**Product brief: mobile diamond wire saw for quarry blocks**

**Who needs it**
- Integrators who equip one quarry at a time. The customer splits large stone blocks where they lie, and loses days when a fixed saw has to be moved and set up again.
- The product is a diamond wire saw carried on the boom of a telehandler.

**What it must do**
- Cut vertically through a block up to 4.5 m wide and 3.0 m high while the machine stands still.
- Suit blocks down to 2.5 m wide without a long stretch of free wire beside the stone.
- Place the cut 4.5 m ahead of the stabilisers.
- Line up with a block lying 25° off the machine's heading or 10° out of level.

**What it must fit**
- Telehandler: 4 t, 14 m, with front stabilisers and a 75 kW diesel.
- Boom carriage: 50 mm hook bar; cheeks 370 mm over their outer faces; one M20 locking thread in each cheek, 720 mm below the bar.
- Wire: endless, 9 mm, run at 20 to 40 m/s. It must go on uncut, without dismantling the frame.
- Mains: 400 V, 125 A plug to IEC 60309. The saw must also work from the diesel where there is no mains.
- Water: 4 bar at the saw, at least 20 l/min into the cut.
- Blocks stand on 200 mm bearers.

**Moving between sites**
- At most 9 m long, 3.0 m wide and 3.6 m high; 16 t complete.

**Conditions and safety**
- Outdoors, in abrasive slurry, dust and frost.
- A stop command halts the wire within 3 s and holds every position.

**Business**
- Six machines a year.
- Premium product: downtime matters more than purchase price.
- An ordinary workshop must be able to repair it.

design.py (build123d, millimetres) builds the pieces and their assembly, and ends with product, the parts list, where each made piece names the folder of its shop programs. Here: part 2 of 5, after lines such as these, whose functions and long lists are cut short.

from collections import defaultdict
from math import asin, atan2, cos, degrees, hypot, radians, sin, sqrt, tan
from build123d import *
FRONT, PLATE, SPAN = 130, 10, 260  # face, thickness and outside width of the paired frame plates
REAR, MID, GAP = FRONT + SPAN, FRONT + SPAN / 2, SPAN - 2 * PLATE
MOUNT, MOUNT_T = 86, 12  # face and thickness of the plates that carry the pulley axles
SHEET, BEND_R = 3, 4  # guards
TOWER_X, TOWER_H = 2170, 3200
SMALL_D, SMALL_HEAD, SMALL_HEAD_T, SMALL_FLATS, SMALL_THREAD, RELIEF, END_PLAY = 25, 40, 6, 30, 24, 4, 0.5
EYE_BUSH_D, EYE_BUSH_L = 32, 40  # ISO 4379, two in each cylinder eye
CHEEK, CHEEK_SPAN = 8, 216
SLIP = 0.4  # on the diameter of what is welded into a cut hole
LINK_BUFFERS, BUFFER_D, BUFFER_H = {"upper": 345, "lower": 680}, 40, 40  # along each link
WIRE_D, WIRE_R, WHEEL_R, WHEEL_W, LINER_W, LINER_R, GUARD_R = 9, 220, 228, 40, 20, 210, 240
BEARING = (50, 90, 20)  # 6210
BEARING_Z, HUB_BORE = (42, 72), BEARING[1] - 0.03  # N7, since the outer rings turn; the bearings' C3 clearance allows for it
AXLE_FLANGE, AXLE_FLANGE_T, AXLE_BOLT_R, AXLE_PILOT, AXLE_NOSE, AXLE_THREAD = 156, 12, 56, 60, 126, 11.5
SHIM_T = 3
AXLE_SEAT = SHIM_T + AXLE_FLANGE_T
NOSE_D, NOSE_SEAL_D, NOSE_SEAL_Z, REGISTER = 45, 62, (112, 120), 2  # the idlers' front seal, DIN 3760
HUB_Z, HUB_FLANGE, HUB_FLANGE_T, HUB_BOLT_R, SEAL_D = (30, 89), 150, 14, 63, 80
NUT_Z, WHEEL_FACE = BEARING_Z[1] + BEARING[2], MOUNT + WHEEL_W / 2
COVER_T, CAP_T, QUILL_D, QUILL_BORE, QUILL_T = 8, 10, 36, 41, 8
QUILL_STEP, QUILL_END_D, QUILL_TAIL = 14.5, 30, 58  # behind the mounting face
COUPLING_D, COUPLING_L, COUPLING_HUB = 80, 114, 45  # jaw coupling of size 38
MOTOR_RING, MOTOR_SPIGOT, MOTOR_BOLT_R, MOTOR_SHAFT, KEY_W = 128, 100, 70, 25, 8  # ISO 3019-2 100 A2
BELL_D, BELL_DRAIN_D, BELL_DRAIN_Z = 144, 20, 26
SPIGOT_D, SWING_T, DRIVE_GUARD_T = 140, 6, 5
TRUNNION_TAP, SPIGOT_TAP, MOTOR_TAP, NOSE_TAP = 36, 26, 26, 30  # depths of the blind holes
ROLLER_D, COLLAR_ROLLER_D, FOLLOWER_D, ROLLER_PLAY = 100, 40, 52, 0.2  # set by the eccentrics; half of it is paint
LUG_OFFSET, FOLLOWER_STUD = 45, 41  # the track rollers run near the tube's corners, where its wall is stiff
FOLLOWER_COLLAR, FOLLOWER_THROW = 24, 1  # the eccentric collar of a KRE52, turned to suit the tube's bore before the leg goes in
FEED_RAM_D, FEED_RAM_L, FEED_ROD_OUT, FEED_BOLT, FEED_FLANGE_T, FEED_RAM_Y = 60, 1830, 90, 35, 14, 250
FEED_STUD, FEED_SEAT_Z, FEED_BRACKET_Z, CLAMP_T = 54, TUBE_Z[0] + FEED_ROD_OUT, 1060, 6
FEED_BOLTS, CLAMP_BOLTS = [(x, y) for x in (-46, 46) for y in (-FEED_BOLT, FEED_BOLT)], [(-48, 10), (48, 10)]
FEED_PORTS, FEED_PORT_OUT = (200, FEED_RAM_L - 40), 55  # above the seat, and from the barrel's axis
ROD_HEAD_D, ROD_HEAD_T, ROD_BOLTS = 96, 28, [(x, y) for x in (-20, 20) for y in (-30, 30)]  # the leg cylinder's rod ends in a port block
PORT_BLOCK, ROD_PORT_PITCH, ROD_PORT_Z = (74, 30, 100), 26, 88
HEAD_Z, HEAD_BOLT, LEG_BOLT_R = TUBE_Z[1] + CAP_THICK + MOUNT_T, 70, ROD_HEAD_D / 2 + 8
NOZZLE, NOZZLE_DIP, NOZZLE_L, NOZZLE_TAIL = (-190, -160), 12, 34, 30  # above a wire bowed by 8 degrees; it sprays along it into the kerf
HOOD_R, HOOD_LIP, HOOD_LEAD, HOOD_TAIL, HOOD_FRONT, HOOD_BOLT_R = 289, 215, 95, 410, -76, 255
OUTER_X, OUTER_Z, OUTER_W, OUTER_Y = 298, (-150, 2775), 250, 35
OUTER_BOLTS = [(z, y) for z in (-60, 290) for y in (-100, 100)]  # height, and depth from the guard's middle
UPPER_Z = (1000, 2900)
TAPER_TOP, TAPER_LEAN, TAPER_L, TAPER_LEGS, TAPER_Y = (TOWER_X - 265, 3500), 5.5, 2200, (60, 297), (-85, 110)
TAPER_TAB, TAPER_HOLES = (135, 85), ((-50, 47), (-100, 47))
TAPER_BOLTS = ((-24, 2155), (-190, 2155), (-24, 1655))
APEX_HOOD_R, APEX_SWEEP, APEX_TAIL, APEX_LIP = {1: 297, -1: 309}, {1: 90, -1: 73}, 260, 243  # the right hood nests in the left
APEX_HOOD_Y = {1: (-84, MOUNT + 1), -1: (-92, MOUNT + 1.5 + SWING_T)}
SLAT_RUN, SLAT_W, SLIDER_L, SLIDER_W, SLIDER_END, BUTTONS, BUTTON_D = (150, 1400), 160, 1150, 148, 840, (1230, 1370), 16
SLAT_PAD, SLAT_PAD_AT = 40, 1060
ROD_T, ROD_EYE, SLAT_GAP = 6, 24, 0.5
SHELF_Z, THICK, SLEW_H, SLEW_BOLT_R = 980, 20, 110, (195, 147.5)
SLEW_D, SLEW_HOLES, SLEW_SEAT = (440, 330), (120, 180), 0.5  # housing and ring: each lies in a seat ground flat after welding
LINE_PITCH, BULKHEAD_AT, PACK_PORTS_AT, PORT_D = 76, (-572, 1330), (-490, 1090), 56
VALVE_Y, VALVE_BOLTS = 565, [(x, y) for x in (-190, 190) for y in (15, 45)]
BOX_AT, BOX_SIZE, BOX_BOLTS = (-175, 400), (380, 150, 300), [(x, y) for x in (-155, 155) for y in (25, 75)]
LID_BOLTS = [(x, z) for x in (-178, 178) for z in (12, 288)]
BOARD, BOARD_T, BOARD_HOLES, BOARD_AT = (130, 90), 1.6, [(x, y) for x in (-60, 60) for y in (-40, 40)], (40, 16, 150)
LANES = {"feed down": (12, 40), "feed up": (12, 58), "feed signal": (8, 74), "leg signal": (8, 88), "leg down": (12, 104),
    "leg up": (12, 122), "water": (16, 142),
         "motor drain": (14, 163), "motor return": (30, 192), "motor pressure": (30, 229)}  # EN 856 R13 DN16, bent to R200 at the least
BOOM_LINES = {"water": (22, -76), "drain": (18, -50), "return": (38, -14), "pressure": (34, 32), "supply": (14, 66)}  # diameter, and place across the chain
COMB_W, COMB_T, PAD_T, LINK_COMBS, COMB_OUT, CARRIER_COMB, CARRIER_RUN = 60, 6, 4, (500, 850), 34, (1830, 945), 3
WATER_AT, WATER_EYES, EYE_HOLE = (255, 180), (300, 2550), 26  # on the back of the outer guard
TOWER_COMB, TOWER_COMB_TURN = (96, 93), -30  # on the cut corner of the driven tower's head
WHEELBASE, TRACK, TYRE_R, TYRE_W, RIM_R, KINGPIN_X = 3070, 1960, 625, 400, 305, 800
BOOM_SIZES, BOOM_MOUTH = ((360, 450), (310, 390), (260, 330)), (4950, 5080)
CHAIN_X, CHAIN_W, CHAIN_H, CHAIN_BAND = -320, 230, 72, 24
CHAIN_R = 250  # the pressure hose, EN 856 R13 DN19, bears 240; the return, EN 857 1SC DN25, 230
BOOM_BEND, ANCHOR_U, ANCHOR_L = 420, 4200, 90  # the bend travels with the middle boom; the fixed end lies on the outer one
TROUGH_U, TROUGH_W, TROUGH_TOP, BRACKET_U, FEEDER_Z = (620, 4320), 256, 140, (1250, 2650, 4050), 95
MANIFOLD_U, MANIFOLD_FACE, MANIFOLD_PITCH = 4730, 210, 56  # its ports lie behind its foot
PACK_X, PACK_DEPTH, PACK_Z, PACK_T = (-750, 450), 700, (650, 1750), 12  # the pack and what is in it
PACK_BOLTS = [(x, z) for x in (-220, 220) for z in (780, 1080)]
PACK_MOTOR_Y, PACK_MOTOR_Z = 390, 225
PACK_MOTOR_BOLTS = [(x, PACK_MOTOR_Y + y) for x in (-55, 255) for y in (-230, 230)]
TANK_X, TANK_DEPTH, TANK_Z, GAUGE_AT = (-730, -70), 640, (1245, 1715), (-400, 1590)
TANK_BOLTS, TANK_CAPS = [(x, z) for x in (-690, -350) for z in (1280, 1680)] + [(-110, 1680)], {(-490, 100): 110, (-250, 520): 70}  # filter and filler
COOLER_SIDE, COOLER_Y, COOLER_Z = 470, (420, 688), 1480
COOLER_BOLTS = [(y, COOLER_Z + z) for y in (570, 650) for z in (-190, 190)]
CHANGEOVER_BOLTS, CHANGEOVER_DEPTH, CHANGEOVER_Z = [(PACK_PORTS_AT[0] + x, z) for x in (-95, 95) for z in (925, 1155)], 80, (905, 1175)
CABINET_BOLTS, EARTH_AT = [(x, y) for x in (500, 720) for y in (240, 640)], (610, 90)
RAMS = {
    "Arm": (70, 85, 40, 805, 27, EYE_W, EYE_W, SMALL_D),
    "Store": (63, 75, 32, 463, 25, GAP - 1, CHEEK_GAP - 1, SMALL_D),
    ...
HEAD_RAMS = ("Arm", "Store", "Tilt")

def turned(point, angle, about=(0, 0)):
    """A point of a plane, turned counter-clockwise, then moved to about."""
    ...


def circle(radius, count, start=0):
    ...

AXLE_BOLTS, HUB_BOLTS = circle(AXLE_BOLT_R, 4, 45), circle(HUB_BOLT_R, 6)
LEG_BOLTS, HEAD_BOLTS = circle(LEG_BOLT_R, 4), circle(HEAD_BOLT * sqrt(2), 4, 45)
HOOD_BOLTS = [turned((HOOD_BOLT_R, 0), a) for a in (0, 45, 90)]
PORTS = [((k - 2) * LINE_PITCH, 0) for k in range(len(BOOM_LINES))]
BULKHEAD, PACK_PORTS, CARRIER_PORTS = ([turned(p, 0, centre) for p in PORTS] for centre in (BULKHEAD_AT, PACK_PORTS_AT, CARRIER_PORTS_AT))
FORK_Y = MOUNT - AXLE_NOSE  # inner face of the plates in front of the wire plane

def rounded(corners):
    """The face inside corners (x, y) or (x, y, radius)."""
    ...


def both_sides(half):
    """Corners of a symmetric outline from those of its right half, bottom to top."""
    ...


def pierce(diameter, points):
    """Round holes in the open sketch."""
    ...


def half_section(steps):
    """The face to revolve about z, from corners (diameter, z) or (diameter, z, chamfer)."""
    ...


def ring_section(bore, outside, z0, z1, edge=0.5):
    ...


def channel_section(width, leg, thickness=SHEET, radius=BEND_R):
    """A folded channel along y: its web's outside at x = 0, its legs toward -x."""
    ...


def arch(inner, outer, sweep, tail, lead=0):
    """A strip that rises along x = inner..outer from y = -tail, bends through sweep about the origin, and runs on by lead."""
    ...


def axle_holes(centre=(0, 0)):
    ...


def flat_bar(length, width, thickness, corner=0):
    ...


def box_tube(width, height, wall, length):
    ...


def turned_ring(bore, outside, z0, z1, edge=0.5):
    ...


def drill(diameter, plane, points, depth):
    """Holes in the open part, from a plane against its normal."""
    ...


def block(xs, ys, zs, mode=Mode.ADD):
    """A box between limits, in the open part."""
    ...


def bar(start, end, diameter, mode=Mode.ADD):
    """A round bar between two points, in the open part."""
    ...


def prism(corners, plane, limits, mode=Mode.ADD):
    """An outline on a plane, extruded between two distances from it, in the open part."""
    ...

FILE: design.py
def make_head_base():
    with BuildPart() as base:
        with BuildSketch():
            corner = [turned((s * COMB_W / 2, 0), TOWER_COMB_TURN, TOWER_COMB) for s in (1, -1)]
            add(rounded(both_sides([(corner[0][0], MOUNT - MID - 10, 10), *corner])))
            pierce(ROD_HEAD_D, [(0, 0)])
            pierce(13.5, HEAD_BOLTS)
        extrude(amount=MOUNT_T / 2, both=True)
    return base.part


def make_head_plate():
    low, rim = HEAD_Z - TOWER_H, HOOD_R - 10
    with BuildPart() as plate:
        with BuildSketch():
            add(rounded([(-114, low), (114, low), (rim, -30, 20), (rim, rim, rim), (-30, rim, 20), (-114, 70, 60)]))
            axle_holes()
            pierce(8, HOOD_BOLTS)
        extrude(amount=MOUNT_T / 2, both=True)
    return plate.part


def make_head_gusset():
    with BuildPart() as gusset:
        extrude(rounded([(0, 0), (240, 0), (240, 15), (20, 190), (0, 190)]), amount=CHEEK / 2, both=True)
    return gusset.part


def motor_ring(allowance=0):
    """The bell round the coupling; its room clears the tips of the axle's screws."""
    room, flange, length, edge = 2 * AXLE_BOLT_R + 16, MOTOR_RING - 32, MOTOR_RING + allowance, 1 + allowance
    with BuildPart() as ring:
        revolve(half_section([(MOTOR_SPIGOT, flange), (room, flange), (room, 0), (BELL_D, 0, 1), (BELL_D, flange), (170, flange),
                              (170, length, edge), (MOTOR_SPIGOT, length, edge)]), Axis.Z)
        drill(12, Plane.XY.offset(length), circle(MOTOR_BOLT_R, 2), MOTOR_TAP + allowance)
        drill(BELL_DRAIN_D, Plane.ZX.offset(BELL_D / 2), [(BELL_DRAIN_Z, 0)], BELL_D / 2)  # drains it, and reaches the coupling's set screw
    return ring.part


def make_motor_ring():
    """Its seat and face are finished after welding, in one setting with the axle's bore in the head plate."""
    return motor_ring()


# ================================================================ Pulleys


def make_axle_shim():
    """A fitting ring"""
    # The drive pulley is the datum. Each idler's ring is ground at assembly, 1 to 5 thick and up to 1 degree askew, to bring its groove into that plane.
    with BuildPart() as shim:
        with BuildSketch():
            Circle(AXLE_FLANGE / 2)
            pierce(AXLE_PILOT + 1, [(0, 0)])
            pierce(13.5, AXLE_BOLTS)
        extrude(amount=SHIM_T)
    return shim.part


def axle_steps(play):
    """From the pilot to the M50 x 1.5 thread for the KM10 locknut."""
    seat, pilot = BEARING[0], AXLE_PILOT - play
    return [(pilot, -8, 1), (pilot, SHIM_T), (AXLE_FLANGE, SHIM_T), (AXLE_FLANGE, AXLE_SEAT, 1), (60, AXLE_SEAT), (60, BEARING_Z[0], 1),
            (seat, BEARING_Z[0]), (seat, NUT_Z - 2), (47.6, NUT_Z - 2), (47.6, NUT_Z + 1), (seat, NUT_Z + 1), (seat, NUT_Z + AXLE_THREAD, 1)]


def make_idler_axle():
    """Its pilot has the play to lean with the fitting ring."""
    with BuildPart() as axle:
        revolve(half_section([(0, -8), *axle_steps(0.2), (NOSE_D, NUT_Z + AXLE_THREAD), (NOSE_D, AXLE_NOSE, 1), (12, AXLE_NOSE),
                              (12, AXLE_NOSE - NOSE_TAP), (0, AXLE_NOSE - NOSE_TAP)]), Axis.Z)
        drill(13.5, Plane.XY.offset(AXLE_SEAT), AXLE_BOLTS, AXLE_FLANGE_T)
    return axle.part


def make_drive_axle():
    with BuildPart() as axle:
        revolve(half_section([(QUILL_BORE, -8, 1), *axle_steps(0.05), (QUILL_BORE, NUT_Z + AXLE_THREAD, 1)]), Axis.Z)
        drill(13.5, Plane.XY.offset(AXLE_SEAT), AXLE_BOLTS, AXLE_FLANGE_T)
    return axle.part


def make_hub():
    back, face = HUB_Z
    with BuildPart() as hub:
        revolve(half_section([(SEAL_D, back, 1), (110, back, 1), (110, face - HUB_FLANGE_T), (HUB_FLANGE, face - HUB_FLANGE_T), (HUB_FLANGE, face, 1),
            (HUB_BORE, face, 0.5), (HUB_BORE, BEARING_Z[0]), (SEAL_D, BEARING_Z[0])]), Axis.Z)
        drill(10, Plane.XY.offset(face), HUB_BOLTS, HUB_FLANGE_T)
    return hub.part


def make_inner_spacer():
    return turned_ring(BEARING[0] + 0.2, 60, BEARING_Z[0] + BEARING[2], BEARING_Z[1])


def make_outer_spacer():
    return turned_ring(80, BEARING[1] - 0.2, BEARING_Z[0] + BEARING[2], BEARING_Z[1])


WHEEL_BACK, WHEEL_POCKET_R, WHEEL_BORE = MOUNT - WHEEL_W / 2, 200, 80


def make_wheel():
    """The front bearing centres it, and it holds that bearing in the hub."""
    groove, rim = (MOUNT - LINER_W / 2, MOUNT + LINER_W / 2), 2 * WHEEL_R
    with BuildPart() as wheel:
        revolve(half_section([(WHEEL_BORE, WHEEL_FACE), (rim, WHEEL_FACE), (rim, groove[1]), (2 * LINER_R, groove[1]), (2 * LINER_R, groove[0]),
            (rim, groove[0]), (rim, WHEEL_BACK),
                              (2 * WHEEL_POCKET_R, WHEEL_BACK), (2 * WHEEL_POCKET_R, HUB_Z[1]), (BEARING[1], HUB_Z[1]), (BEARING[1], NUT_Z),
                                  (WHEEL_BORE, NUT_Z)]), Axis.Z)
        drill(11, Plane.XY.offset(WHEEL_FACE), HUB_BOLTS, WHEEL_W)
    return wheel.part


KEY_L, KEY_H, KEY_SEAT, KEY_Z = 36, 7, QUILL_END_D / 2 - 4, -(QUILL_STEP + QUILL_TAIL) / 2  # DIN 6885 A, 8 x 7
FLANGE_TOP = WHEEL_FACE + QUILL_T


def flange_steps():
    """A flange on the wheel's face, centred in its bore."""
    spigot = WHEEL_BORE - 0.05
    return [(spigot, WHEEL_FACE - REGISTER, 0.3), (spigot, WHEEL_FACE), (HUB_FLANGE, WHEEL_FACE), (HUB_FLANGE, FLANGE_TOP, 1)]


def make_seal_cap():
    """Shuts an idler's hub in front; the room behind its seal is packed with grease"""
    low, top = NOSE_SEAL_Z[0], NOSE_SEAL_Z[1] + 1
    with BuildPart() as cap:
        revolve(half_section([(NOSE_SEAL_D - 6, WHEEL_FACE - REGISTER, 0.5), *flange_steps(), (WHEEL_BORE, FLANGE_TOP), (WHEEL_BORE, top, 1),
                              (NOSE_SEAL_D, top, 0.8), (NOSE_SEAL_D, low), (NOSE_SEAL_D - 6, low)]), Axis.Z)
        drill(11, Plane.XY.offset(FLANGE_TOP), HUB_BOLTS, QUILL_T)
    return cap.part


def make_quill_key():
    with BuildPart() as key:
        with BuildSketch(Plane.YZ.offset(KEY_SEAT)):
            with Locations((0, KEY_Z)):
                SlotOverall(KEY_L, KEY_W, rotation=90)
        extrude(amount=KEY_H)
    return key.part


def make_quill_shaft():
    """Takes the torque from the motor's coupling through the hollow axle to the wheel."""
    key = make_quill_key()
    with BuildPart() as quill:
        revolve(half_section([(0, -QUILL_TAIL), (QUILL_END_D - 0.02, -QUILL_TAIL, 1), (QUILL_END_D - 0.02, -QUILL_STEP), (QUILL_D, -QUILL_STEP, 0.5),
                              (QUILL_D, WHEEL_FACE - REGISTER), *flange_steps(), (0, FLANGE_TOP)]), Axis.Z)
        add(key, mode=Mode.SUBTRACT)
        drill(11, Plane.XY.offset(FLANGE_TOP), HUB_BOLTS, QUILL_T)
    return quill.part


def make_round_guard():
    with BuildPart() as guard:
        with BuildSketch():
            Circle(GUARD_R)
            pierce(13.5, [(0, 0)])
        extrude(amount=SHEET / 2, both=True)
    return guard.part


GUARD_POST_D, GUARD_POST_L = 20, FORK_Y - DRIVE_GUARD_T - HOOD_FRONT


def make_drive_guard():
    """The driven wheel has no standing axle in front, so its guard hangs from the hood."""
    with BuildPart() as guard:
        with BuildSketch():
            Circle(GUARD_R)
            pierce(10, [(0, 0), *circle(35, 6)])  # sight holes, too small for a finger
        extrude(amount=DRIVE_GUARD_T / 2, both=True)
    return guard.part


def make_guard_post():
    with BuildPart() as post:
        with BuildSketch():
            Circle(GUARD_POST_D / 2)
        extrude(amount=GUARD_POST_L)
    return post.part


def make_hub_cap():
    with BuildPart() as cap:
        revolve(half_section([(13.5, 0), (96, 0), (96, CAP_T, 2), (27, CAP_T), (13.5, CAP_T - 6.75)]), Axis.Z)
    return cap.part


# ================================================================ Guards


def make_hood_band():
    with BuildPart() as band:
        extrude(arch(HOOD_R, HOOD_R + SHEET, 90, HOOD_TAIL, HOOD_LEAD), amount=(MOUNT + MOUNT_T - HOOD_FRONT) / 2, both=True)
    return band.part


def make_hood_cheek():
    with BuildPart() as cheek:
        with BuildSketch():
            add(arch(HOOD_LIP, HOOD_R + 2 * SHEET, 90, HOOD_TAIL, HOOD_LEAD))
            pierce(9, HOOD_BOLTS)
            with Locations((HOOD_BOLT_R - 5, 92 - HOOD_TAIL)):
                RectangleRounded(38, 160, 6, mode=Mode.SUBTRACT)  # sight window
        extrude(amount=SHEET / 2, both=True)
    return cheek.part


def make_upper_guard():
    """Hangs from the hood inside the outer guard, and closes the gap as the leg goes down."""
    with BuildPart() as guard:
        extrude(channel_section(150, HOOD_R - HOOD_LIP), amount=UPPER_Z[1] - UPPER_Z[0], dir=(0, 1, 0))
    return guard.part


def make_outer_guard():
    with BuildPart() as guard:
        extrude(Pos(0, OUTER_Z[0]) * channel_section(OUTER_W, 88), amount=OUTER_Z[1] - OUTER_Z[0], dir=(0, 1, 0))
        drill(9, Plane.YZ, OUTER_BOLTS, SHEET)
        drill(28, Plane.XY.offset(OUTER_W / 2), [(-64, -100)], OUTER_W)  # lashing hole
    return guard.part


def taper_outline(web):
    wide, high = TAPER_TAB
    waist = TAPER_LEGS[0] + (TAPER_LEGS[1] - TAPER_LEGS[0]) * high / TAPER_L
    return [(web, 0), (web, TAPER_L), (-TAPER_LEGS[1], TAPER_L, 5), (-waist, high, 8), (-wide, high - 10, 15), (-wide, 0)]


def taper_guard(side):
    """Covers the inner strand, which fans out as the store pulley swings; y runs down its web."""
    with BuildPart() as guard:
        half = side * (TAPER_Y[1] - TAPER_Y[0]) / 2
        leg, back = -TAPER_LEGS[1], side * SHEET - half
        section = rounded([(leg, half), (0, half, BEND_R + SHEET), (0, back), (-SHEET, back), (-SHEET, half - side * SHEET, BEND_R),
            (leg, half - side * SHEET)])
        extrude(Plane.XZ * section, amount=TAPER_L, dir=(0, 1, 0))
        prism(taper_outline(1), Plane.XY, (-SPAN, SPAN), Mode.INTERSECT)
        drill(18, Plane.XY.offset(SPAN), TAPER_HOLES, 2 * SPAN)
    return guard.part


def make_right_taper_guard():
    return taper_guard(1)


def make_left_taper_guard():
    return taper_guard(-1)


def make_taper_back():
    # A second folded leg of this depth would hit the brake's ram, so it is welded on
    with BuildPart() as back:
        with BuildSketch():
            add(rounded(taper_outline(0)))
            pierce(11, TAPER_BOLTS)
            pierce(18, TAPER_HOLES)
        extrude(amount=SHEET / 2, both=True)
    return back.part


def make_taper_cap():
    return flat_bar(160, TAPER_Y[1] - TAPER_Y[0] + 6, SHEET, 8)


def apex_band(side):
    with BuildPart() as band:
        extrude(arch(APEX_HOOD_R[side], APEX_HOOD_R[side] + SHEET, APEX_SWEEP[side], APEX_TAIL, 20),
            amount=(APEX_HOOD_Y[side][1] - APEX_HOOD_Y[side][0]) / 2, both=True)
    return band.part


def apex_cheek(side):
    with BuildPart() as cheek:
        extrude(arch(APEX_LIP, APEX_HOOD_R[side] + 2 * SHEET, APEX_SWEEP[side], APEX_TAIL, 20), amount=SHEET / 2, both=True)
    return cheek.part


def swing_plate(side):
    rim, sweep = APEX_HOOD_R[side] + 2 * SHEET, APEX_SWEEP[side]
    with BuildPart() as plate:
        with BuildSketch():
            add(rounded([(APEX_LIP, -APEX_TAIL), (rim, -APEX_TAIL), (rim, rim * tan(radians(sweep / 2)), rim), turned((rim, 20), sweep),
                (-100, 60, 90), (-100, -95, 90), (120, -95, 60)]))
            pierce(SPIGOT_D + SLIP, [(0, 0)])
        extrude(amount=SWING_T / 2, both=True)
    return plate.part


def make_right_apex_band():
    return apex_band(1)


def make_left_apex_band():
    return apex_band(-1)


def make_right_apex_cheek():
    return apex_cheek(1)


def make_left_apex_cheek():
    return apex_cheek(-1)


def make_right_swing_plate():
    return swing_plate(1)


def make_left_swing_plate():
    return swing_plate(-1)


def make_upper_slat():
    with BuildPart() as slat:
        extrude(Pos(0, -SLAT_RUN[1]) * channel_section(SLAT_W, 92), amount=SLAT_RUN[1] - SLAT_RUN[0], dir=(0, 1, 0))
        drill(9, Plane.YZ, [(-s, 0) for s in BUTTONS], SHEET)
    return slat.part


def make_lower_slat():
    """Telescopes in the upper slat on two buttons. Its slot takes a strand of 2250 to 3180; arms and store cylinder ask 2290 to 3140."""
    with BuildPart() as slat:
        extrude(channel_section(SLIDER_W, 72), amount=SLIDER_L, dir=(0, 1, 0))
        with BuildSketch(Plane.YZ):
            with Locations((SLIDER_L / 2, 0)):
                SlotOverall(SLIDER_L - 60, BUTTON_D + SLIP)
        extrude(amount=-SHEET, mode=Mode.SUBTRACT)
    return slat.part


def make_slat_pad():
    return flat_bar(SLAT_PAD + 10, SLAT_PAD, PAD_T, 5)


def make_slat_button():
    neck = SHEET + 2 * SLAT_GAP
    with BuildPart() as button:
        revolve(half_section([(8, 0), (BUTTON_D, 0, 0.3), (BUTTON_D, neck), (32, neck), (32, neck + 7, 1), (8, neck + 7)]), Axis.Z)
    return button.part


def make_slat_rod():
    """Links the lower slat to the store pulley's axle; it steps over to run beside the wire."""
    run, half = 2 * WIRE_R - 255, 13
    with BuildPart() as rod:
        with BuildSketch():
            add(rounded([(-11, -7), (-run - half, 290, 40), (-run - half, SLIDER_END + 90), (-run + half, SLIDER_END + 90),
                (-run + half, 298, 40), (11, 7)]))
            Circle(24)
            pierce(ROD_EYE + SLIP, [(0, 0)])
        extrude(amount=ROD_T / 2, both=True)
    return rod.part


PIVOT_BASE = SLIDER_W / 2 - SHEET - ROD_T - END_PLAY + FORK_Y - COVER_T
PIVOT_H = PIVOT_BASE + ROD_T + 2 * END_PLAY


def make_rod_pivot():
    with BuildPart() as pivot:
        revolve(half_section([(13, 0), (44, 0, 0.5), (44, PIVOT_BASE, 0.5), (ROD_EYE, PIVOT_BASE), (ROD_EYE, PIVOT_H, 0.3), (13, PIVOT_H)]), Axis.Z)
    return pivot.part


LANCE_D, LANCE_WALL, LANCE_RUNS, LANCE_BEND, LANCE_R = 20, 2, (150, 70), 20, 60  # ends level with the lower guards


def make_water_lance():
    with BuildPart() as lance:
        with BuildLine(Plane.XZ) as path:
            first = Line((0, 0), (0, -LANCE_RUNS[0]))
            bend = CenterArc((-LANCE_R, -LANCE_RUNS[0]), LANCE_R, 0, -LANCE_BEND)
            Line(bend @ 1, bend @ 1 + (bend % 1) * LANCE_RUNS[1])
        with BuildSketch():
            Circle(LANCE_D / 2)
            Circle(LANCE_D / 2 - LANCE_WALL, mode=Mode.SUBTRACT)
        sweep(path=path.line)
    return lance.part


def make_lance_plate():
    with BuildPart() as plate:
        with BuildSketch():
            with Locations((OUTER_BOLTS[0][0], 0)):
                RectangleRounded(60, 230, 8)
            pierce(9, OUTER_BOLTS[:2])
        extrude(amount=SHEET / 2, both=True)
    return plate.part


# ================================================================ Hose guide and power pack


COMB_RUN, EYE_OUT = (LANES["feed down"][1], LANES["motor pressure"][1]), WATER_AT[1] - OUTER_Y - OUTER_W / 2


def comb_outline(root):
    return rounded(both_sides([(COMB_W / 2, root), (COMB_W / 2, COMB_RUN[1] + COMB_W / 2, 15)]))


def make_hose_comb():
    with BuildPart() as comb:
        with BuildSketch():
            add(comb_outline(0))
            add(rounded(both_sides([(11, COMB_RUN[0] - 11, 8), (13, 160), (21, 172, 8), (21, COMB_RUN[1] + 21, 15)])), mode=Mode.SUBTRACT)
        extrude(amount=COMB_T / 2, both=True)
    return comb.part


def slit(start, end):
    """Joins a pad's holes in the open sketch, so that a hose's fitting can be pushed through."""
    SlotCenterPoint((Vector(start) + Vector(end)) / 2, end, 4, mode=Mode.SUBTRACT)


def make_comb_pad():
    """Glued on the comb, it guides the hoses and keeps them off the steel."""
    with BuildPart() as pad:
        with BuildSketch():
            add(comb_outline(15))
            for diameter, out in LANES.values():
                pierce(diameter, [(0, out)])
            slit(*[(0, out) for out in COMB_RUN])
        extrude(amount=PAD_T / 2, both=True)
    return pad.part


def make_hose_eye():
    with BuildPart() as eye:
        with BuildSketch():
            add(rounded(both_sides([(32, 0), (22, EYE_OUT + 22, 18)])))
            pierce(EYE_HOLE, [(0, EYE_OUT)])
        extrude(amount=COMB_T / 2, both=True)
    return eye.part


def make_bulkhead_pad():
    with BuildPart() as pad:
        with BuildSketch():
            RectangleRounded(len(PORTS) * LINE_PITCH + 15, PORT_D + 24, 15)
            for port, (diameter, _) in zip(PORTS, BOOM_LINES.values()):
                pierce(diameter, [port])
            slit(PORTS[0], PORTS[-1])
        extrude(amount=PAD_T / 2, both=True)
    return pad.part


FOOT_BOLTS, ANCHOR_BOLTS = [(x, y) for x in (-80, 80) for y in (-42, 42)], [(x, -ANCHOR_L / 2) for x in (-60, 60)]
TRAY_L, GUIDE_L, CHANNEL_NOSE = 2200, 2400, 80
GUIDE_TOP = TROUGH_TOP + 2 * CHAIN_R  # undersides above the boom's axis
TRAY_DROP = 60  # the guide's tail sags under the chain, and still runs in above the tray's floor
TRAY_TOP, LOWER_RUN = GUIDE_TOP - TRAY_DROP, TROUGH_TOP + SHEET + CHAIN_H / 2
MANIFOLD_Z, BOOM_SIDE = (FEEDER_Z + LOWER_RUN) / 2, -BOOM_SIZES[0][0] / 2
SIDE_FEET = [(u, TROUGH_TOP - 65) for u in BRACKET_U] + [(MANIFOLD_U, MANIFOLD_Z)]
SIDE_BOLTS = [(z + up, -u - along) for u, z in SIDE_FEET for along, up in FOOT_BOLTS]
FOOT_W, FOOT_T, ARM_H, ARM_TAIL = BOOM_SIZES[1][1] / 2 + 10, 10, 100, 70
ARM_W, STAND_SIDE, STAND_WALL, TRAY_W = 150, 100, 6, TROUGH_W + 30


def make_hose_trough():
    with BuildPart() as trough:
        extrude(channel_section(TROUGH_W, 70), amount=TROUGH_U[1] - TROUGH_U[0], dir=(0, 1, 0))
        drill(9, Plane.YZ, [(ANCHOR_U - TROUGH_U[0] - y, x) for x, y in ANCHOR_BOLTS], SHEET)
    return trough.part


def make_trough_bracket():
    """Carries the trough, and under it the fixed hoses."""
    root, end = BOOM_SIDE - FOOT_T, CHAIN_X - TROUGH_W / 2 + 8
    with BuildPart() as bracket:
        with BuildSketch():
            add(rounded([(root, TROUGH_TOP - 115), (root, TROUGH_TOP), (end, TROUGH_TOP), (end, FEEDER_Z - 45, 15)]))
            with Locations((CHAIN_X - 6, FEEDER_Z)):
                SlotOverall(190, 54, mode=Mode.SUBTRACT)
        extrude(amount=COMB_T / 2, both=True)
    return bracket.part


def make_bracket_pad():
    with BuildPart() as pad:
        with BuildSketch():
            RectangleRounded(224, 76, 15)
            for diameter, across in BOOM_LINES.values():
                pierce(diameter, [(across, 0)])
            slit((BOOM_LINES["water"][1], 0), (BOOM_LINES["supply"][1], 0))
        extrude(amount=PAD_T / 2, both=True)
    return pad.part


def make_hose_tray():
    """Bears the chain's upper run; the guide runs into it as the boom shuts."""
    with BuildPart() as tray:
        extrude(channel_section(TRAY_W, 95), amount=TRAY_L, dir=(0, 1, 0))
    return tray.part


def make_hose_guide():
    """Pushes the chain's moving end, and takes the hoses on to the nose."""
    with BuildPart() as guide:
        extrude(channel_section(TROUGH_W, 85), amount=GUIDE_L, dir=(0, 1, 0))
        drill(9, Plane.YZ, [(-y, x) for x, y in ANCHOR_BOLTS], SHEET)
    return guide.part


def make_guide_foot():
    with BuildPart() as foot:
        with BuildSketch():
            RectangleRounded(196, 118, 10)
            pierce(11, FOOT_BOLTS)
        extrude(amount=FOOT_T / 2, both=True)
    return foot.part


def make_tray_stand():
    return box_tube(STAND_SIDE, STAND_SIDE, STAND_WALL, TRAY_TOP - ARM_H - FOOT_W - FOOT_T)


def make_guide_stand():
    return box_tube(STAND_SIDE, STAND_SIDE, STAND_WALL, GUIDE_TOP - ARM_H - FOOT_W - FOOT_T)


def make_guide_arm():
    return box_tube(ARM_W, ARM_H, STAND_WALL, ARM_TAIL - CHAIN_X + TRAY_W / 2 + 7)


PACK_SIDE_T, PACK_SIDE_DEPTH, PACK_LIP, PACK_SCREW_IN, PACK_SCREW_Y = 6, PACK_DEPTH - PACK_T - 12, 55, 32, 230
PACK_MIDDLE, COOLER_X = PACK_T + PACK_SIDE_DEPTH / 2, PACK_X[1] - PACK_SIDE_T - COOLER_SIDE / 2
SIDE_PORT_Z, SIDE_PORT, WATER_INLET_Y = 540, (190, 44), 170
PACK_CABLES = {"carrier": (14, -74), "supply": (14, -54), "battery": (22, -28), "motor": (28, 6), "tank": (8, 34), "fan": (10, 52),
               "pump": (8, 72)}  # diameter, and place along the side port


def make_pack_wall():
    with BuildPart() as wall:
        with BuildSketch():
            add(rounded([(PACK_X[0], PACK_Z[0]), (PACK_X[1], PACK_Z[0]), (PACK_X[1], PACK_Z[1]), (PACK_X[0], PACK_Z[1])]))
            pierce(22, PACK_BOLTS)
            pierce(13.5, TANK_BOLTS + CHANGEOVER_BOLTS)
            pierce(PORT_D, PACK_PORTS + CARRIER_PORTS)
        extrude(amount=PACK_T / 2, both=True)
    return wall.part


def make_pack_floor():
    with BuildPart() as floor:
        with BuildSketch():
            add(rounded([(PACK_X[0] - 10, 0), (770, 0, 20), (770, PACK_DEPTH, 20), (PACK_X[0] - 10, PACK_DEPTH)]))
            pierce(17.5, PACK_MOTOR_BOLTS)
            pierce(13.5, CABINET_BOLTS)
            pierce(8, [EARTH_AT])
        extrude(amount=PACK_T / 2, both=True)
    return floor.part


def make_pack_side():
    """y runs from the wall backward, z up; the top flange, toward +x, takes the cover's screws."""
    high = PACK_Z[1] - PACK_Z[0]
    with BuildPart() as side:
        prism([(0, 0), (PACK_SIDE_T, 0), (PACK_SIDE_T, high - PACK_SIDE_T, PACK_SIDE_T), (PACK_LIP, high - PACK_SIDE_T), (PACK_LIP, high),
            (0, high, 2 * PACK_SIDE_T)], Plane.XZ, (-PACK_SIDE_DEPTH / 2, PACK_SIDE_DEPTH / 2))
        with BuildSketch(Plane.YZ):
            with Locations((0, 230)), GridLocations(200, 36, 2, 8):
                SlotOverall(170, 10)  # cooling air in
            with Locations((0, SIDE_PORT_Z)):
                SlotOverall(*SIDE_PORT)
            with Locations((WATER_INLET_Y, SIDE_PORT_Z)):
                Circle(12.5)
            with Locations(*[(PACK_MIDDLE - y, z - PACK_Z[0]) for y, z in COOLER_BOLTS]):
                Circle(5.5)
        extrude(amount=PACK_SIDE_T, mode=Mode.SUBTRACT)
        drill(6, Plane.XY.offset(high), [(PACK_SCREW_IN, s * PACK_SCREW_Y) for s in (-1, 1)], PACK_SIDE_T)
    return side.part


def make_port_pad():
    """Leads the cables from the cabinet through the pack's side."""
    with BuildPart() as pad:
        with BuildSketch():
            SlotOverall(SIDE_PORT[0] + 30, SIDE_PORT[1] + 30)
            for diameter, along in PACK_CABLES.values():
                pierce(diameter, [(along, 0)])
        extrude(amount=PAD_T / 2, both=True)
    return pad.part


PACK_SCREW_X, PACK_END, TAB_T, TAB_H = (PACK_X[0] + PACK_SCREW_IN, PACK_X[1] - PACK_SCREW_IN), PACK_DEPTH - 5, 8, 40
PACK_COVER_BOLTS = [(x, PACK_MIDDLE + s * PACK_SCREW_Y) for x in PACK_SCREW_X for s in (-1, 1)]
TAB_BOLTS = [(x, PACK_Z[0] + TAB_H / 2) for x in PACK_SCREW_X]


def make_cover_tab():
    with BuildPart() as tab:
        with BuildSketch():
            Rectangle(30, TAB_H)
            pierce(6, [(0, 0)])
        extrude(amount=TAB_T / 2, both=True)
    return tab.part


def make_pack_cover():
    """Roof and rear in one fold."""
    top, end = PACK_Z[1], PACK_END
    with BuildPart() as cover:
        prism([(0, top), (end - SHEET, top, BEND_R), (end - SHEET, PACK_Z[0] + 1), (end, PACK_Z[0] + 1), (end, top + SHEET, BEND_R + SHEET),
            (0, top + SHEET)], Plane.YZ, PACK_X)
        drill(6.6, Plane.XY.offset(top + SHEET), PACK_COVER_BOLTS, SHEET)
        for (x, y), diameter in TANK_CAPS.items():
            drill(diameter + 10, Plane.XY.offset(top + SHEET), [(x, PACK_T + y)], SHEET)
        with BuildSketch(Plane.XZ.offset(-end)):
            with Locations((sum(PACK_X) / 2, 900)), GridLocations(240, 36, 4, 8):
                SlotOverall(200, 10)  # cooling air in
            with Locations((COOLER_X, COOLER_Z)), GridLocations(215, 18, 2, 24):
                SlotOverall(200, 10)  # and out, straight from the cooler
            with Locations(GAUGE_AT):
                SlotOverall(170, 44, rotation=90)
            with Locations(*TAB_BOLTS):
                Circle(3.3)
        extrude(amount=SHEET, mode=Mode.SUBTRACT)
    return cover.part

# ================================================================ Bought: standard parts

HEADS = {"ISO4762": {3: (5.5, 3), 6: (10, 6), 8: (13, 8), 10: (16, 10), 12: (18, 12)},
    "ISO4017": {10: (16, 6.4), 12: (18, 7.5), 16: (24, 10), 20: (30, 12.5)},
         "ISO7380": {4: (7.6, 2.2), 6: (10.5, 3.3), 8: (14, 4.4), 10: (17.5, 5.5)}, "ISO10642": {12: (26.9, 7.44)}}
SCREWS = {f"{name} M{size}": kind for name, kind, sizes in (
    ("Socket screw", "ISO4762", "3x6 6x25 8x16 8x25 10x20 10x25 10x35 10x40 12x25 12x30 12x35 12x55"),
    ("Bolt", "ISO4017", "10x16 12x25 12x120 16x30 16x40 16x55 20x45"),
    ("Button screw", "ISO7380", "4x16 6x10 8x12 8x16 8x20"),
    ("Countersunk screw", "ISO10642", "12x30")) for size in sizes.split()}


def screw_size(name):
    return [int(v) for v in name.rpartition("M")[2].split("x")]


def make_screw(name):
    kind, (d, length) = SCREWS[name], screw_size(name)
    across, high = HEADS[kind][d]
    with BuildPart() as screw:
        if kind == "ISO4017":
            with BuildSketch():
                RegularPolygon(across / 2, 6, major_radius=False)
            extrude(amount=high)
            bar((0, 0, 0), (0, 0, -length), d)
        else:
            head = {"ISO4762": [(d, 0), (across, 0), (across, high, d / 12), (0, high)], "ISO10642": [(d, -high), (across, 0), (0, 0)],
                    "ISO7380": [(d, 0), (across, 0), (across, high / 4), (0.75 * across, 0.75 * high), (0.45 * across, high), (0, high)]}[kind]
            revolve(half_section([(0, -length), (d, -length), *head]), Axis.Z)
            top = head[-1][1]
            prism(circle(0.36 * d, 6), Plane.XY, (top - 0.45 * high, top), Mode.SUBTRACT)
    return screw.part


def make_nut(d, across, high, collar=0):
    with BuildPart() as nut:
        with BuildSketch():
            RegularPolygon(across / 2, 6, major_radius=False)
        extrude(amount=high)
        if collar:
            bar((0, 0, high), (0, 0, high + collar), across - 2)
        drill(d, Plane.XY.offset(high + collar), [(0, 0)], high + collar)
    return nut.part


def make_bearing_nut():
    with BuildPart() as nut:
        revolve(half_section([(BEARING[0], NUT_Z), (61, NUT_Z), (70, NUT_Z + 2.5), (70, NUT_Z + 11), (BEARING[0], NUT_Z + 11)]), Axis.Z)
        with Locations((0, 0, NUT_Z + 6)), PolarLocations(35, 4):
            Box(5, 6, 14, mode=Mode.SUBTRACT)
    return nut.part


def make_liner():
    """Its groove takes wire of 8.8 to 9.2. It is bonded to the wheel's floor and flanks: at 40 m/s it pulls on them with 0.15 MPa."""
    root, rim, half = WIRE_R - 5, WHEEL_R - 1, LINER_W / 2
    with BuildPart() as liner:
        revolve(Plane.XZ * rounded([(LINER_R, MOUNT - half), (rim, MOUNT - half), (rim, MOUNT - 7.5), (root, MOUNT - 3.8, 5), (root, MOUNT + 3.8, 5),
            (rim, MOUNT + 7.5), (rim, MOUNT + half), (LINER_R, MOUNT + half)]), Axis.Z)
    return liner.part


def make_grease_nipple():
    with BuildPart() as nipple:
        revolve(half_section([(0, -6), (8, -6), (8, 0), (10, 0), (10, 4), (4.5, 5), (4.5, 7), (6.5, 8), (5, 10.5), (0, 10.5)]), Axis.Z)
    return nipple.part


def in_jet(distance):
    """A point on the nozzle's outlet axis."""
    return distance, 0, MOUNT


def make_nozzle():
    """An elbow on a bulkhead thread, aimed before its nut is tightened; the jet leaves along +x, in the wire plane."""
    with BuildPart() as nozzle:
        revolve(half_section([(0, -NOZZLE_TAIL), (16, -NOZZLE_TAIL, 1), (16, 0), (24, 0), (24, 10), (18, 12), (18, MOUNT + 10, 2),
                              (0, MOUNT + 10)]), Axis.Z)
        bar(in_jet(0), in_jet(NOZZLE_L), 12)
        bar((0, 0, -NOZZLE_TAIL), (0, 0, MOUNT + 4), 9, Mode.SUBTRACT)
        bar(in_jet(0), in_jet(NOZZLE_L), 4, Mode.SUBTRACT)
    return nozzle.part


COCK_H = 50


def make_lance_cock():
    """Shut while the saw cuts; opened to rinse the floor, and to drain the lines before frost."""
    with BuildPart() as cock:
        revolve(half_section([(LANCE_D, -14, 0.5), (25, -14), (25, 34, 2), (14, 34), (14, COCK_H), (8, COCK_H), (8, 24), (0, 24), (0, 10), (8, 10),
                              (8, 0), (LANCE_D, 0)]), Axis.Z)
        bar((0, 0, 17), (0, -22, 17), 8)
        block((-5, 30), (-26, -22), (11, 23))
    return cock.part


def make_track_roller():
    with BuildPart() as roller:
        revolve(half_section([(0, -FOLLOWER_STUD), (20, -FOLLOWER_STUD, 1), (20, 0), (32, 0), (32, 1), (FOLLOWER_D, 1, 1),
            (FOLLOWER_D, 25, 1), (0, 25)]), Axis.Z)
        bar((0, -FOLLOWER_THROW, 0), (0, -FOLLOWER_THROW, -18), FOLLOWER_COLLAR - 0.02)
    return roller.part


def washer_nut(d, across, high, washer, washer_t):
    with BuildPart() as nut:
        revolve(ring_section(d + 1, washer, 0, washer_t), Axis.Z)
        prism(circle(across / sqrt(3), 6), Plane.XY, (washer_t, washer_t + high))
        drill(d, Plane.XY.offset(washer_t + high), [(0, 0)], high)
    return nut.part


def make_link_buffer():
    with BuildPart() as buffer:
        revolve(half_section([(0, 0), (BUFFER_D, 0), (BUFFER_D, BUFFER_H, 6), (0, BUFFER_H)]), Axis.Z)
    return buffer.part


def make_grommet():
    bore, half = LANES["water"][0], COMB_T / 2
    with BuildPart() as grommet:
        revolve(half_section([(bore, -half - 3), (EYE_HOLE + 4, -half - 3, 1.5), (EYE_HOLE + 4, -half), (EYE_HOLE, -half), (EYE_HOLE, half),
                              (EYE_HOLE + 8, half), (EYE_HOLE + 8, half + 3, 1.5), (bore, half + 3)]), Axis.Z)
    return grommet.part


def support_roller(diameter, gap):
    """Sealed, with its own bearings; the inner sleeve stands 2 proud at each end."""
    half = gap / 2 - END_PLAY
    with BuildPart() as roller:
        revolve(half_section([(SMALL_D, -half), (32, -half), (32, 2 - half), (diameter, 2 - half, 2), (diameter, half - 2, 2), (32, half - 2),
            (32, half), (SMALL_D, half)]), Axis.Z)
    return roller.part


# ================================================================ Bought: drives and controls


def ram_ports(kind):
    """The two oil ports on a barrel, in its coordinates."""
    _, outside, _, closed, eye, *_ = RAMS[kind]
    reach = outside / 2 + 14
    return [(x, 0, reach) for x in (closed * 0.33, closed * 0.33 + 40)]


def bore_eye(kind, width):
    """In the open part. On the head's cylinders the eye takes two bushes, and has an M8 x 1 grease port between them."""
    eye, pin = RAMS[kind][4], RAMS[kind][7]
    bar((0, 0, -width / 2), (0, 0, width / 2), EYE_BUSH_D if kind in HEAD_RAMS else pin + 0.04, Mode.SUBTRACT)
    if kind in HEAD_RAMS:
        drill(8, Plane.ZX.offset(eye), [(0, 0)], eye)


def make_ram_barrel(kind):
    """Along +x from the base eye, whose pin lies along z."""
    bore, outside, rod, closed, eye, width, *_ = RAMS[kind]
    mouth = closed - eye - 15
    with BuildPart() as barrel:
        Cylinder(eye, width)
        bar((eye * 0.8, 0, 0), (mouth, 0, 0), outside)
        bar((mouth - 40, 0, 0), (mouth, 0, 0), outside + 6)
        (x0, _, top), (x1, _, _) = ram_ports(kind)
        block((x0 - 22, x1 + 22), (-20, 20), (0, top))  # counterbalance valve; on the store cylinder, lock valve and pressure transducer
        if kind == "Store":
            bar((x0 + 20, 0, top), (x0 + 20, 0, top + 38), 36)  # the lock valve's coil
        bar((eye + 18, 0, 0), (mouth - 30, 0, 0), bore, Mode.SUBTRACT)
        bar((mouth - 30, 0, 0), (mouth, 0, 0), rod + 0.1, Mode.SUBTRACT)
        bore_eye(kind, width)
    return barrel.part


def make_ram_rod(kind):
    """Along -x from the rod eye."""
    bore, _, rod, closed, eye, _, width, _ = RAMS[kind]
    end = eye + 20 - closed
    with BuildPart() as part:
        Cylinder(eye, width)
        bar((0, 0, 0), (end, 0, 0), rod)
        bar((end + 28, 0, 0), (end, 0, 0), bore - 0.1)
        bore_eye(kind, width)
    return part.part


def feed_barrel(flange, bolts, ports=()):
    """z runs from the flange's seat toward the rod."""
    with BuildPart() as barrel:
        bar((0, 0, -FEED_RAM_L), (0, 0, FEED_FLANGE_T + 18), FEED_RAM_D)
        prism(flange, Plane.XY, (0, FEED_FLANGE_T))
        drill(9, Plane.XY.offset(FEED_FLANGE_T), bolts, FEED_FLANGE_T)
        for z, half in zip(ports, (45, 16)):  # the holding valve, and a plain boss
            block((-FEED_PORT_OUT, 0), (-18, 18), (-z - half, -z + half))
        bar((0, 0, 20 - FEED_RAM_L), (0, 0, -60), 50, Mode.SUBTRACT)
        bar((0, 0, -60), (0, 0, FEED_FLANGE_T + 18), 32.1, Mode.SUBTRACT)
    return barrel.part


def make_feed_barrel():
    wide, deep = (v + 12 for v in FEED_BOLTS[-1])
    return feed_barrel(both_sides([(wide, -deep, 8), (wide, deep, 8)]), FEED_BOLTS, FEED_PORTS)


def make_leg_barrel():
    """Both of its sides are fed through the rod."""
    return feed_barrel([(x, y, 10) for x, y in circle(LEG_BOLT_R + 17, 4)], LEG_BOLTS)


def piston_steps():
    start = 24 - FEED_RAM_L
    return [(0, start), (49.9, start), (49.9, start + 40), (32, start + 40)]


def make_feed_rod():
    with BuildPart() as rod:
        revolve(half_section([*piston_steps(), (32, FEED_ROD_OUT), (24, FEED_ROD_OUT), (24, FEED_ROD_OUT + FEED_STUD, 1),
                              (0, FEED_ROD_OUT + FEED_STUD)]), Axis.Z)
    return rod.part


def make_leg_rod():
    """Its flange lies under the tower's cap. The block above holds the valve, two G1/4 ports and the transducer's plug."""
    (wide, deep, high), under = PORT_BLOCK, FEED_ROD_OUT - ROD_HEAD_T
    with BuildPart() as rod:
        revolve(half_section([*piston_steps(), (32, under), (ROD_HEAD_D, under, 1), (ROD_HEAD_D, FEED_ROD_OUT, 1), (0, FEED_ROD_OUT)]), Axis.Z)
        prism(both_sides([(wide / 2, -deep / 2, 4), (wide / 2, deep / 2, 4)]), Plane.XY, (FEED_ROD_OUT, FEED_ROD_OUT + high))
        chamfer(rod.faces().sort_by(Axis.Z)[-1].edges(), 2)
        drill(13, Plane.ZX.offset(deep / 2), [(FEED_ROD_OUT + ROD_PORT_Z, k * ROD_PORT_PITCH) for k in (-1, 0, 1)], 12)
        drill(10, Plane.XY.offset(FEED_ROD_OUT), ROD_BOLTS, 22)
    return rod.part


def make_slew_housing():
    with BuildPart() as housing:
        bar((0, 0, 0), (0, 0, 95), SLEW_D[0])
        for s in (1, -1):
            bar((-170, s * 235, 52), (170, s * 235, 52), 100)  # worm
            bar((s * -325, s * 235, 52), (s * -170, s * 235, 52), 86)  # orbital motor
            block((s * -190, s * -170), (s * 185, s * 285), (2, 102))
        revolve(half_section([(0, 0), (240, 0), (240, 20), (360.4, 20), (360.4, 75.4), (330.4, 75.4), (330.4, 110), (0, 110)]),
            Axis.Z, mode=Mode.SUBTRACT)
        drill(16, Plane.YX, circle(SLEW_BOLT_R[0], 8, 22.5), 28)
    return housing.part


def make_slew_ring():
    with BuildPart() as ring:
        revolve(half_section([(240, 20.2), (360, 20.2), (360, 75.2), (SLEW_D[1], 75.2), (SLEW_D[1], SLEW_H), (240, SLEW_H)]), Axis.Z)
        drill(16, Plane.XY.offset(SLEW_H), circle(SLEW_BOLT_R[1], 8, 22.5), 28)
    return ring.part


MOTOR_L, BRAKE_OUT, ELBOW_DROP = 220, 146, 50
MOTOR_ELBOWS = {"motor pressure": (212, 330), "motor return": (190, 284)}  # outboard, and behind the flange


def make_wire_motor():
    """z runs forward from its flange."""
    with BuildPart() as motor:
        revolve(half_section([(0, -MOTOR_L), (112, -MOTOR_L, 10), (112, -60), (100, -16), (MOTOR_SPIGOT - 0.05, -16), (MOTOR_SPIGOT - 0.05, 9, 1),
            (30.1, 9), (30.1, -50), (40.2, -50), (40.2, -70), (0, -70)]), Axis.Z)
        with BuildSketch(Plane.XY.offset(-16)):
            add(rounded([(92, -14, 12), (92, 14, 12), (0, 76, 62), (-92, 14, 12), (-92, -14, 12), (0, -76, 62)]))
            pierce(13.5, circle(MOTOR_BOLT_R, 2))
            pierce(30.1, [(0, 0)])
        extrude(amount=16)
        block((-BRAKE_OUT, -30), (-40, 40), (10 - MOTOR_L, 110 - MOTOR_L))  # brake valve, clear of the feed cylinder
        for port, (out, back) in zip((80, 122), MOTOR_ELBOWS.values()):  # steel pipes, so that the hoses arrive straight
            bar((-port, 0, 10 - MOTOR_L), (-port, 0, -back - 16), 30)
            bar((-port, 0, -back), (-out, 0, -back), 25)
            bar((-out, 20, -back), (-out, -ELBOW_DROP, -back), 42)
    return motor.part


def make_jaw_coupling():
    """Two keyed hubs and their spider as one piece"""
    front, back = -QUILL_STEP, -QUILL_STEP - COUPLING_L
    with BuildPart() as coupling:
        bar((0, 0, front), (0, 0, back), COUPLING_D - 14)
        bar((0, 0, front - COUPLING_HUB + 8), (0, 0, back + COUPLING_HUB - 8), COUPLING_D)
        for bore, zs in ((QUILL_END_D, (front, front - COUPLING_HUB)), (MOTOR_SHAFT, (back, back + COUPLING_HUB))):
            bar((0, 0, zs[0]), (0, 0, zs[1]), bore, Mode.SUBTRACT)
            block((0, bore / 2 + 3.3), (-KEY_W / 2, KEY_W / 2), zs, Mode.SUBTRACT)
    return coupling.part


def make_motor_shaft():
    with BuildPart() as shaft:
        revolve(half_section([(0, -69.9), (40, -69.9), (40, -50.1), (30, -50.1), (30, 11), (MOTOR_SHAFT - 0.02, 11),
            (MOTOR_SHAFT - 0.02, 53, 1), (0, 53)]), Axis.Z)
        block((0, MOTOR_SHAFT / 2 + 3), (0.01 - KEY_W / 2, KEY_W / 2 - 0.01), (16, 47))
    return shaft.part


SECTIONS = ("motor", "left leg", "left feed", "swivel", "left arm", "tilt", "right arm", "store", "right feed", "right leg")
VALVE_X, VALVE_PORTS, VALVE_DROP = {name: 42 * k - 189 for k, name in enumerate(SECTIONS)}, (-35, 15), 115


def make_valve_block():
    """Hangs under the tray: ten proportional sections with their ports downward, and the accumulator on the store's piston line."""
    with BuildPart() as valves:
        block((-215, 215), (-65, 65), (-95, 0))
        for name, x in VALVE_X.items():
            block((x - 18, x + 18), (65, 140), (-85, -20))
            for y in VALVE_PORTS:
                bar((x, y, -95), (x, y, -VALVE_DROP), 36 if name == "motor" else 22)
        bar((215, 0, -65), (250, 0, -65), 30)
        with Locations((300, 0, -65)):
            Sphere(58)
        drill(8, Plane.XY, VALVE_BOLTS, 16)
    return valves.part


GLANDS = [(y, z) for y in (40, 75, 110) for z in (60, 120, 180, 240)]


def make_control_box():
    """Open toward +y, with glands on its right and four posts for the board."""
    width, depth, high = BOX_SIZE
    with BuildPart() as box:
        block((-width / 2, width / 2), (0, depth), (0, high))
        fillet(box.edges().filter_by(Axis.Y), 10)
        prism([(x * (width / 2 - 22), high / 2 + z * (high / 2 - 22), 10) for x, z in ((1, 1), (-1, 1), (-1, -1), (1, -1))], Plane.XZ,
            (-depth, -4), Mode.SUBTRACT)
        for x, z in BOARD_HOLES:
            bar((BOARD_AT[0] + x, 4, BOARD_AT[2] + z), (BOARD_AT[0] + x, BOARD_AT[1], BOARD_AT[2] + z), 7)
        drill(3, Plane.ZX.offset(BOARD_AT[1]), [(BOARD_AT[2] + z, BOARD_AT[0] + x) for x, z in BOARD_HOLES], 8)
        for y, z in GLANDS:
            bar((width / 2, y, z), (width / 2 + 22, y, z), 28)
        drill(15, Plane.YZ.offset(width / 2 + 22), GLANDS, 46)
        drill(8, Plane.YX, [(y, x) for x, y in BOX_BOLTS], 14)
        drill(6, Plane.ZX.offset(depth), [(z, x) for x, z in LID_BOLTS], 20)
    return box.part


def make_box_lid():
    width, depth, high = BOX_SIZE
    with BuildPart() as lid:
        block((-width / 2, width / 2), (depth, depth + 12), (0, high))
        fillet(lid.edges().filter_by(Axis.Y), 10)
        drill(6.6, Plane.ZX.offset(depth + 12), [(z, x) for x, z in LID_BOLTS], 12)
    return lid.part


def make_inclinometer():
    with BuildPart() as sensor:
        block((-45, 45), (-30, 30), (0, 19))
        block((-26, 26), (-30, 30), (19, 60))
        drill(6.6, Plane.XY.offset(19), circle(35, 2), 19)
    return sensor.part


def make_manifold():
    """Where the boom's fixed lines meet the moving ones; about its foot on the boom's side, its ports toward +y."""
    middle = CHAIN_X - BOOM_SIDE
    with BuildPart() as manifold:
        block((-FOOT_T, 0), (-98, 100), (-59, 59))
        block((2 * middle, 0), (100, MANIFOLD_FACE - 50), (-66, 66))
        for k, (diameter, _) in enumerate(BOOM_LINES.values()):
            for z in (FEEDER_Z - MANIFOLD_Z, LOWER_RUN - MANIFOLD_Z):
                x = middle + (k - 2) * MANIFOLD_PITCH
                bar((x, MANIFOLD_FACE - 50, z), (x, MANIFOLD_FACE, z), diameter + 9)  # union nuts
        drill(11, Plane.YZ, FOOT_BOLTS, FOOT_T)
    return manifold.part


def make_chain_anchor():
    """An end bracket of the energy chain, with the bar that grips the hoses; the chain leaves toward +y."""
    with BuildPart() as anchor:
        prism([(-ANCHOR_L, 0), (0, 0), (0, CHAIN_H), (-ANCHOR_L, CHAIN_H, 25)], Plane.YZ, (-CHAIN_W / 2, CHAIN_W / 2))
        for ys in ((-25, 0), (-ANCHOR_L, -35)):
            block((CHAIN_BAND - CHAIN_W / 2, CHAIN_W / 2 - CHAIN_BAND), ys, (12, CHAIN_H), Mode.SUBTRACT)
        for diameter, across in BOOM_LINES.values():
            drill(diameter, Plane.ZX, [(CHAIN_H / 2, across)], ANCHOR_L)
        drill(8, Plane.XY.offset(12), ANCHOR_BOLTS, 12)
    return anchor.part


def make_pack_motor():
    """A motor of frame size 225 along x, with its pump, on a base frame."""
    y, z = PACK_MOTOR_Y, PACK_MOTOR_Z
    with BuildPart() as unit:
        bar((-220, y, z), (420, y, z), 400)
        bar((-350, y, z), (-220, y, z), 280)
        block((-610, -350), (y - 90, y + 90), (z - 95, z + 95))
        block((-500, -400), (y + 90, y + 150), (z - 30, z + 60))  # the pump's controller
        block((-90, 290), (y - 260, y + 260), (0, 22))
        block((-90, 290), (y - 130, y + 130), (22, 100))
        block((40, 220), (y - 90, y + 90), (z, z + 270))  # terminal box
        drill(18, Plane.XY.offset(22), PACK_MOTOR_BOLTS, 22)
    return unit.part


def make_oil_tank():
    """Its filter and filler stand through the pack's roof, and its gauge shows at the rear."""
    with BuildPart() as tank:
        block(TANK_X, (0, TANK_DEPTH), TANK_Z)
        fillet(tank.edges().filter_by(Axis.Y), 15)
        block((TANK_X[0] + 8, TANK_X[1] - 8), (28, TANK_DEPTH - 4), (TANK_Z[0] + 4, TANK_Z[1] - 4), Mode.SUBTRACT)
        for point, diameter in TANK_CAPS.items():
            bar((*point, TANK_Z[1]), (*point, PACK_Z[1] + 45), diameter)
        x, z = GAUGE_AT
        block((x - 15, x + 15), (TANK_DEPTH, TANK_DEPTH + 30), (z - 75, z + 75))
        drill(12, Plane.XZ, TANK_BOLTS, 24)
    return tank.part


def make_oil_cooler():
    """Its fan draws the air from the low slots past the motor, and blows it through the core and out at the rear."""
    half, (front, back) = COOLER_SIDE / 2, COOLER_Y
    with BuildPart() as cooler:
        block((COOLER_X - half, COOLER_X + half), (back - 140, back), (COOLER_Z - half, COOLER_Z + half))
        bar((COOLER_X, front + 50, COOLER_Z), (COOLER_X, back - 140, COOLER_Z), 420)
        bar((COOLER_X, front, COOLER_Z), (COOLER_X, front + 50, COOLER_Z), 140)
        drill(10, Plane.YZ.offset(COOLER_X + half), COOLER_BOLTS, 20)
    return cooler.part


def make_changeover_valve():
    """Joins the boom's pressure, return and drain either to the pack or to the carrier, so that the two tanks stay apart."""
    x = PACK_PORTS_AT[0]
    with BuildPart() as valve:
        block((x - 116, x + 116), (0, CHANGEOVER_DEPTH), CHANGEOVER_Z)
        drill(12, Plane.XZ, CHANGEOVER_BOLTS, 24)
    return valve.part


def make_switch_cabinet():
    with BuildPart() as cabinet:
        block((465, 755), (200, 680), (0, 1440))
        fillet(cabinet.edges().filter_by(Axis.Z), 10)
        block((470, 750), (205, 675), (30, 1435), Mode.SUBTRACT)
        block((755, 762), (220, 660), (420, 1420))  # door
        for k in range(7):
            block((755, 765), (260, 620), (80 + 42 * k, 100 + 42 * k))  # louvres
        bar((610, 680, 250), (610, 790, 220), 130)  # IEC 60309 inlet, 125 A
        block((540, 680), (380, 500), (1440, 1490))  # radio receiver
        bar((610, 440, 1490), (610, 440, 1680), 10)
        drill(12, Plane.YX, [(y, x) for x, y in CABINET_BOLTS], 22)
    return cabinet.part


REMOTE_AT = (610, 200, 900)


def make_radio_remote():
    """The operator carries it to the cut; here it hangs on the cabinet"""
    with BuildPart() as remote:
        prism(both_sides([(130, -150, 25), (130, 0)]), Plane.XY, (-110, 0))
        for x in (-80, 80):
            bar((x, -85, 0), (x, -85, 55), 22)  # joysticks
    return remote.part


CAB_STOP_AT = (1050, 820, 1500)


def make_cab_stop():
    with BuildPart() as button:
        revolve(half_section([(0, -20), (22, -20), (22, 0), (30, 0), (30, 16), (44, 16), (44, 28, 5), (0, 28)]), Axis.Z)
    return button.part


def make_water_inlet():
    with BuildPart() as inlet:
        revolve(half_section([(16, -34), (24, -34, 1), (24, 0), (40, 0), (40, 12), (30, 14), (30, 30), (54, 34), (54, 48, 2), (16, 48)]), Axis.Z)
    return inlet.part


def make_stop_button():
    with BuildPart() as button:
        revolve(half_section([(0, 0), (30, 0), (30, 16), (44, 16), (44, 28, 5), (0, 28)]), Axis.Z)
    return button.part



AXLE_YS = (0, WHEELBASE)
MOUNTS, DOOR_BOLTS = [(y, 1120) for y in (1250, 1900)], [(y, 1150) for y in (1250, 1950)]


def through_bolts(points, start, end):
    """Bolts along x that belong to the open part, their heads beyond end."""
    for y, z in points:
        bar((start, y, z), (end, y, z), 20)
        bar((end, y, z), (end + (12 if end > start else -12), y, z), 32)
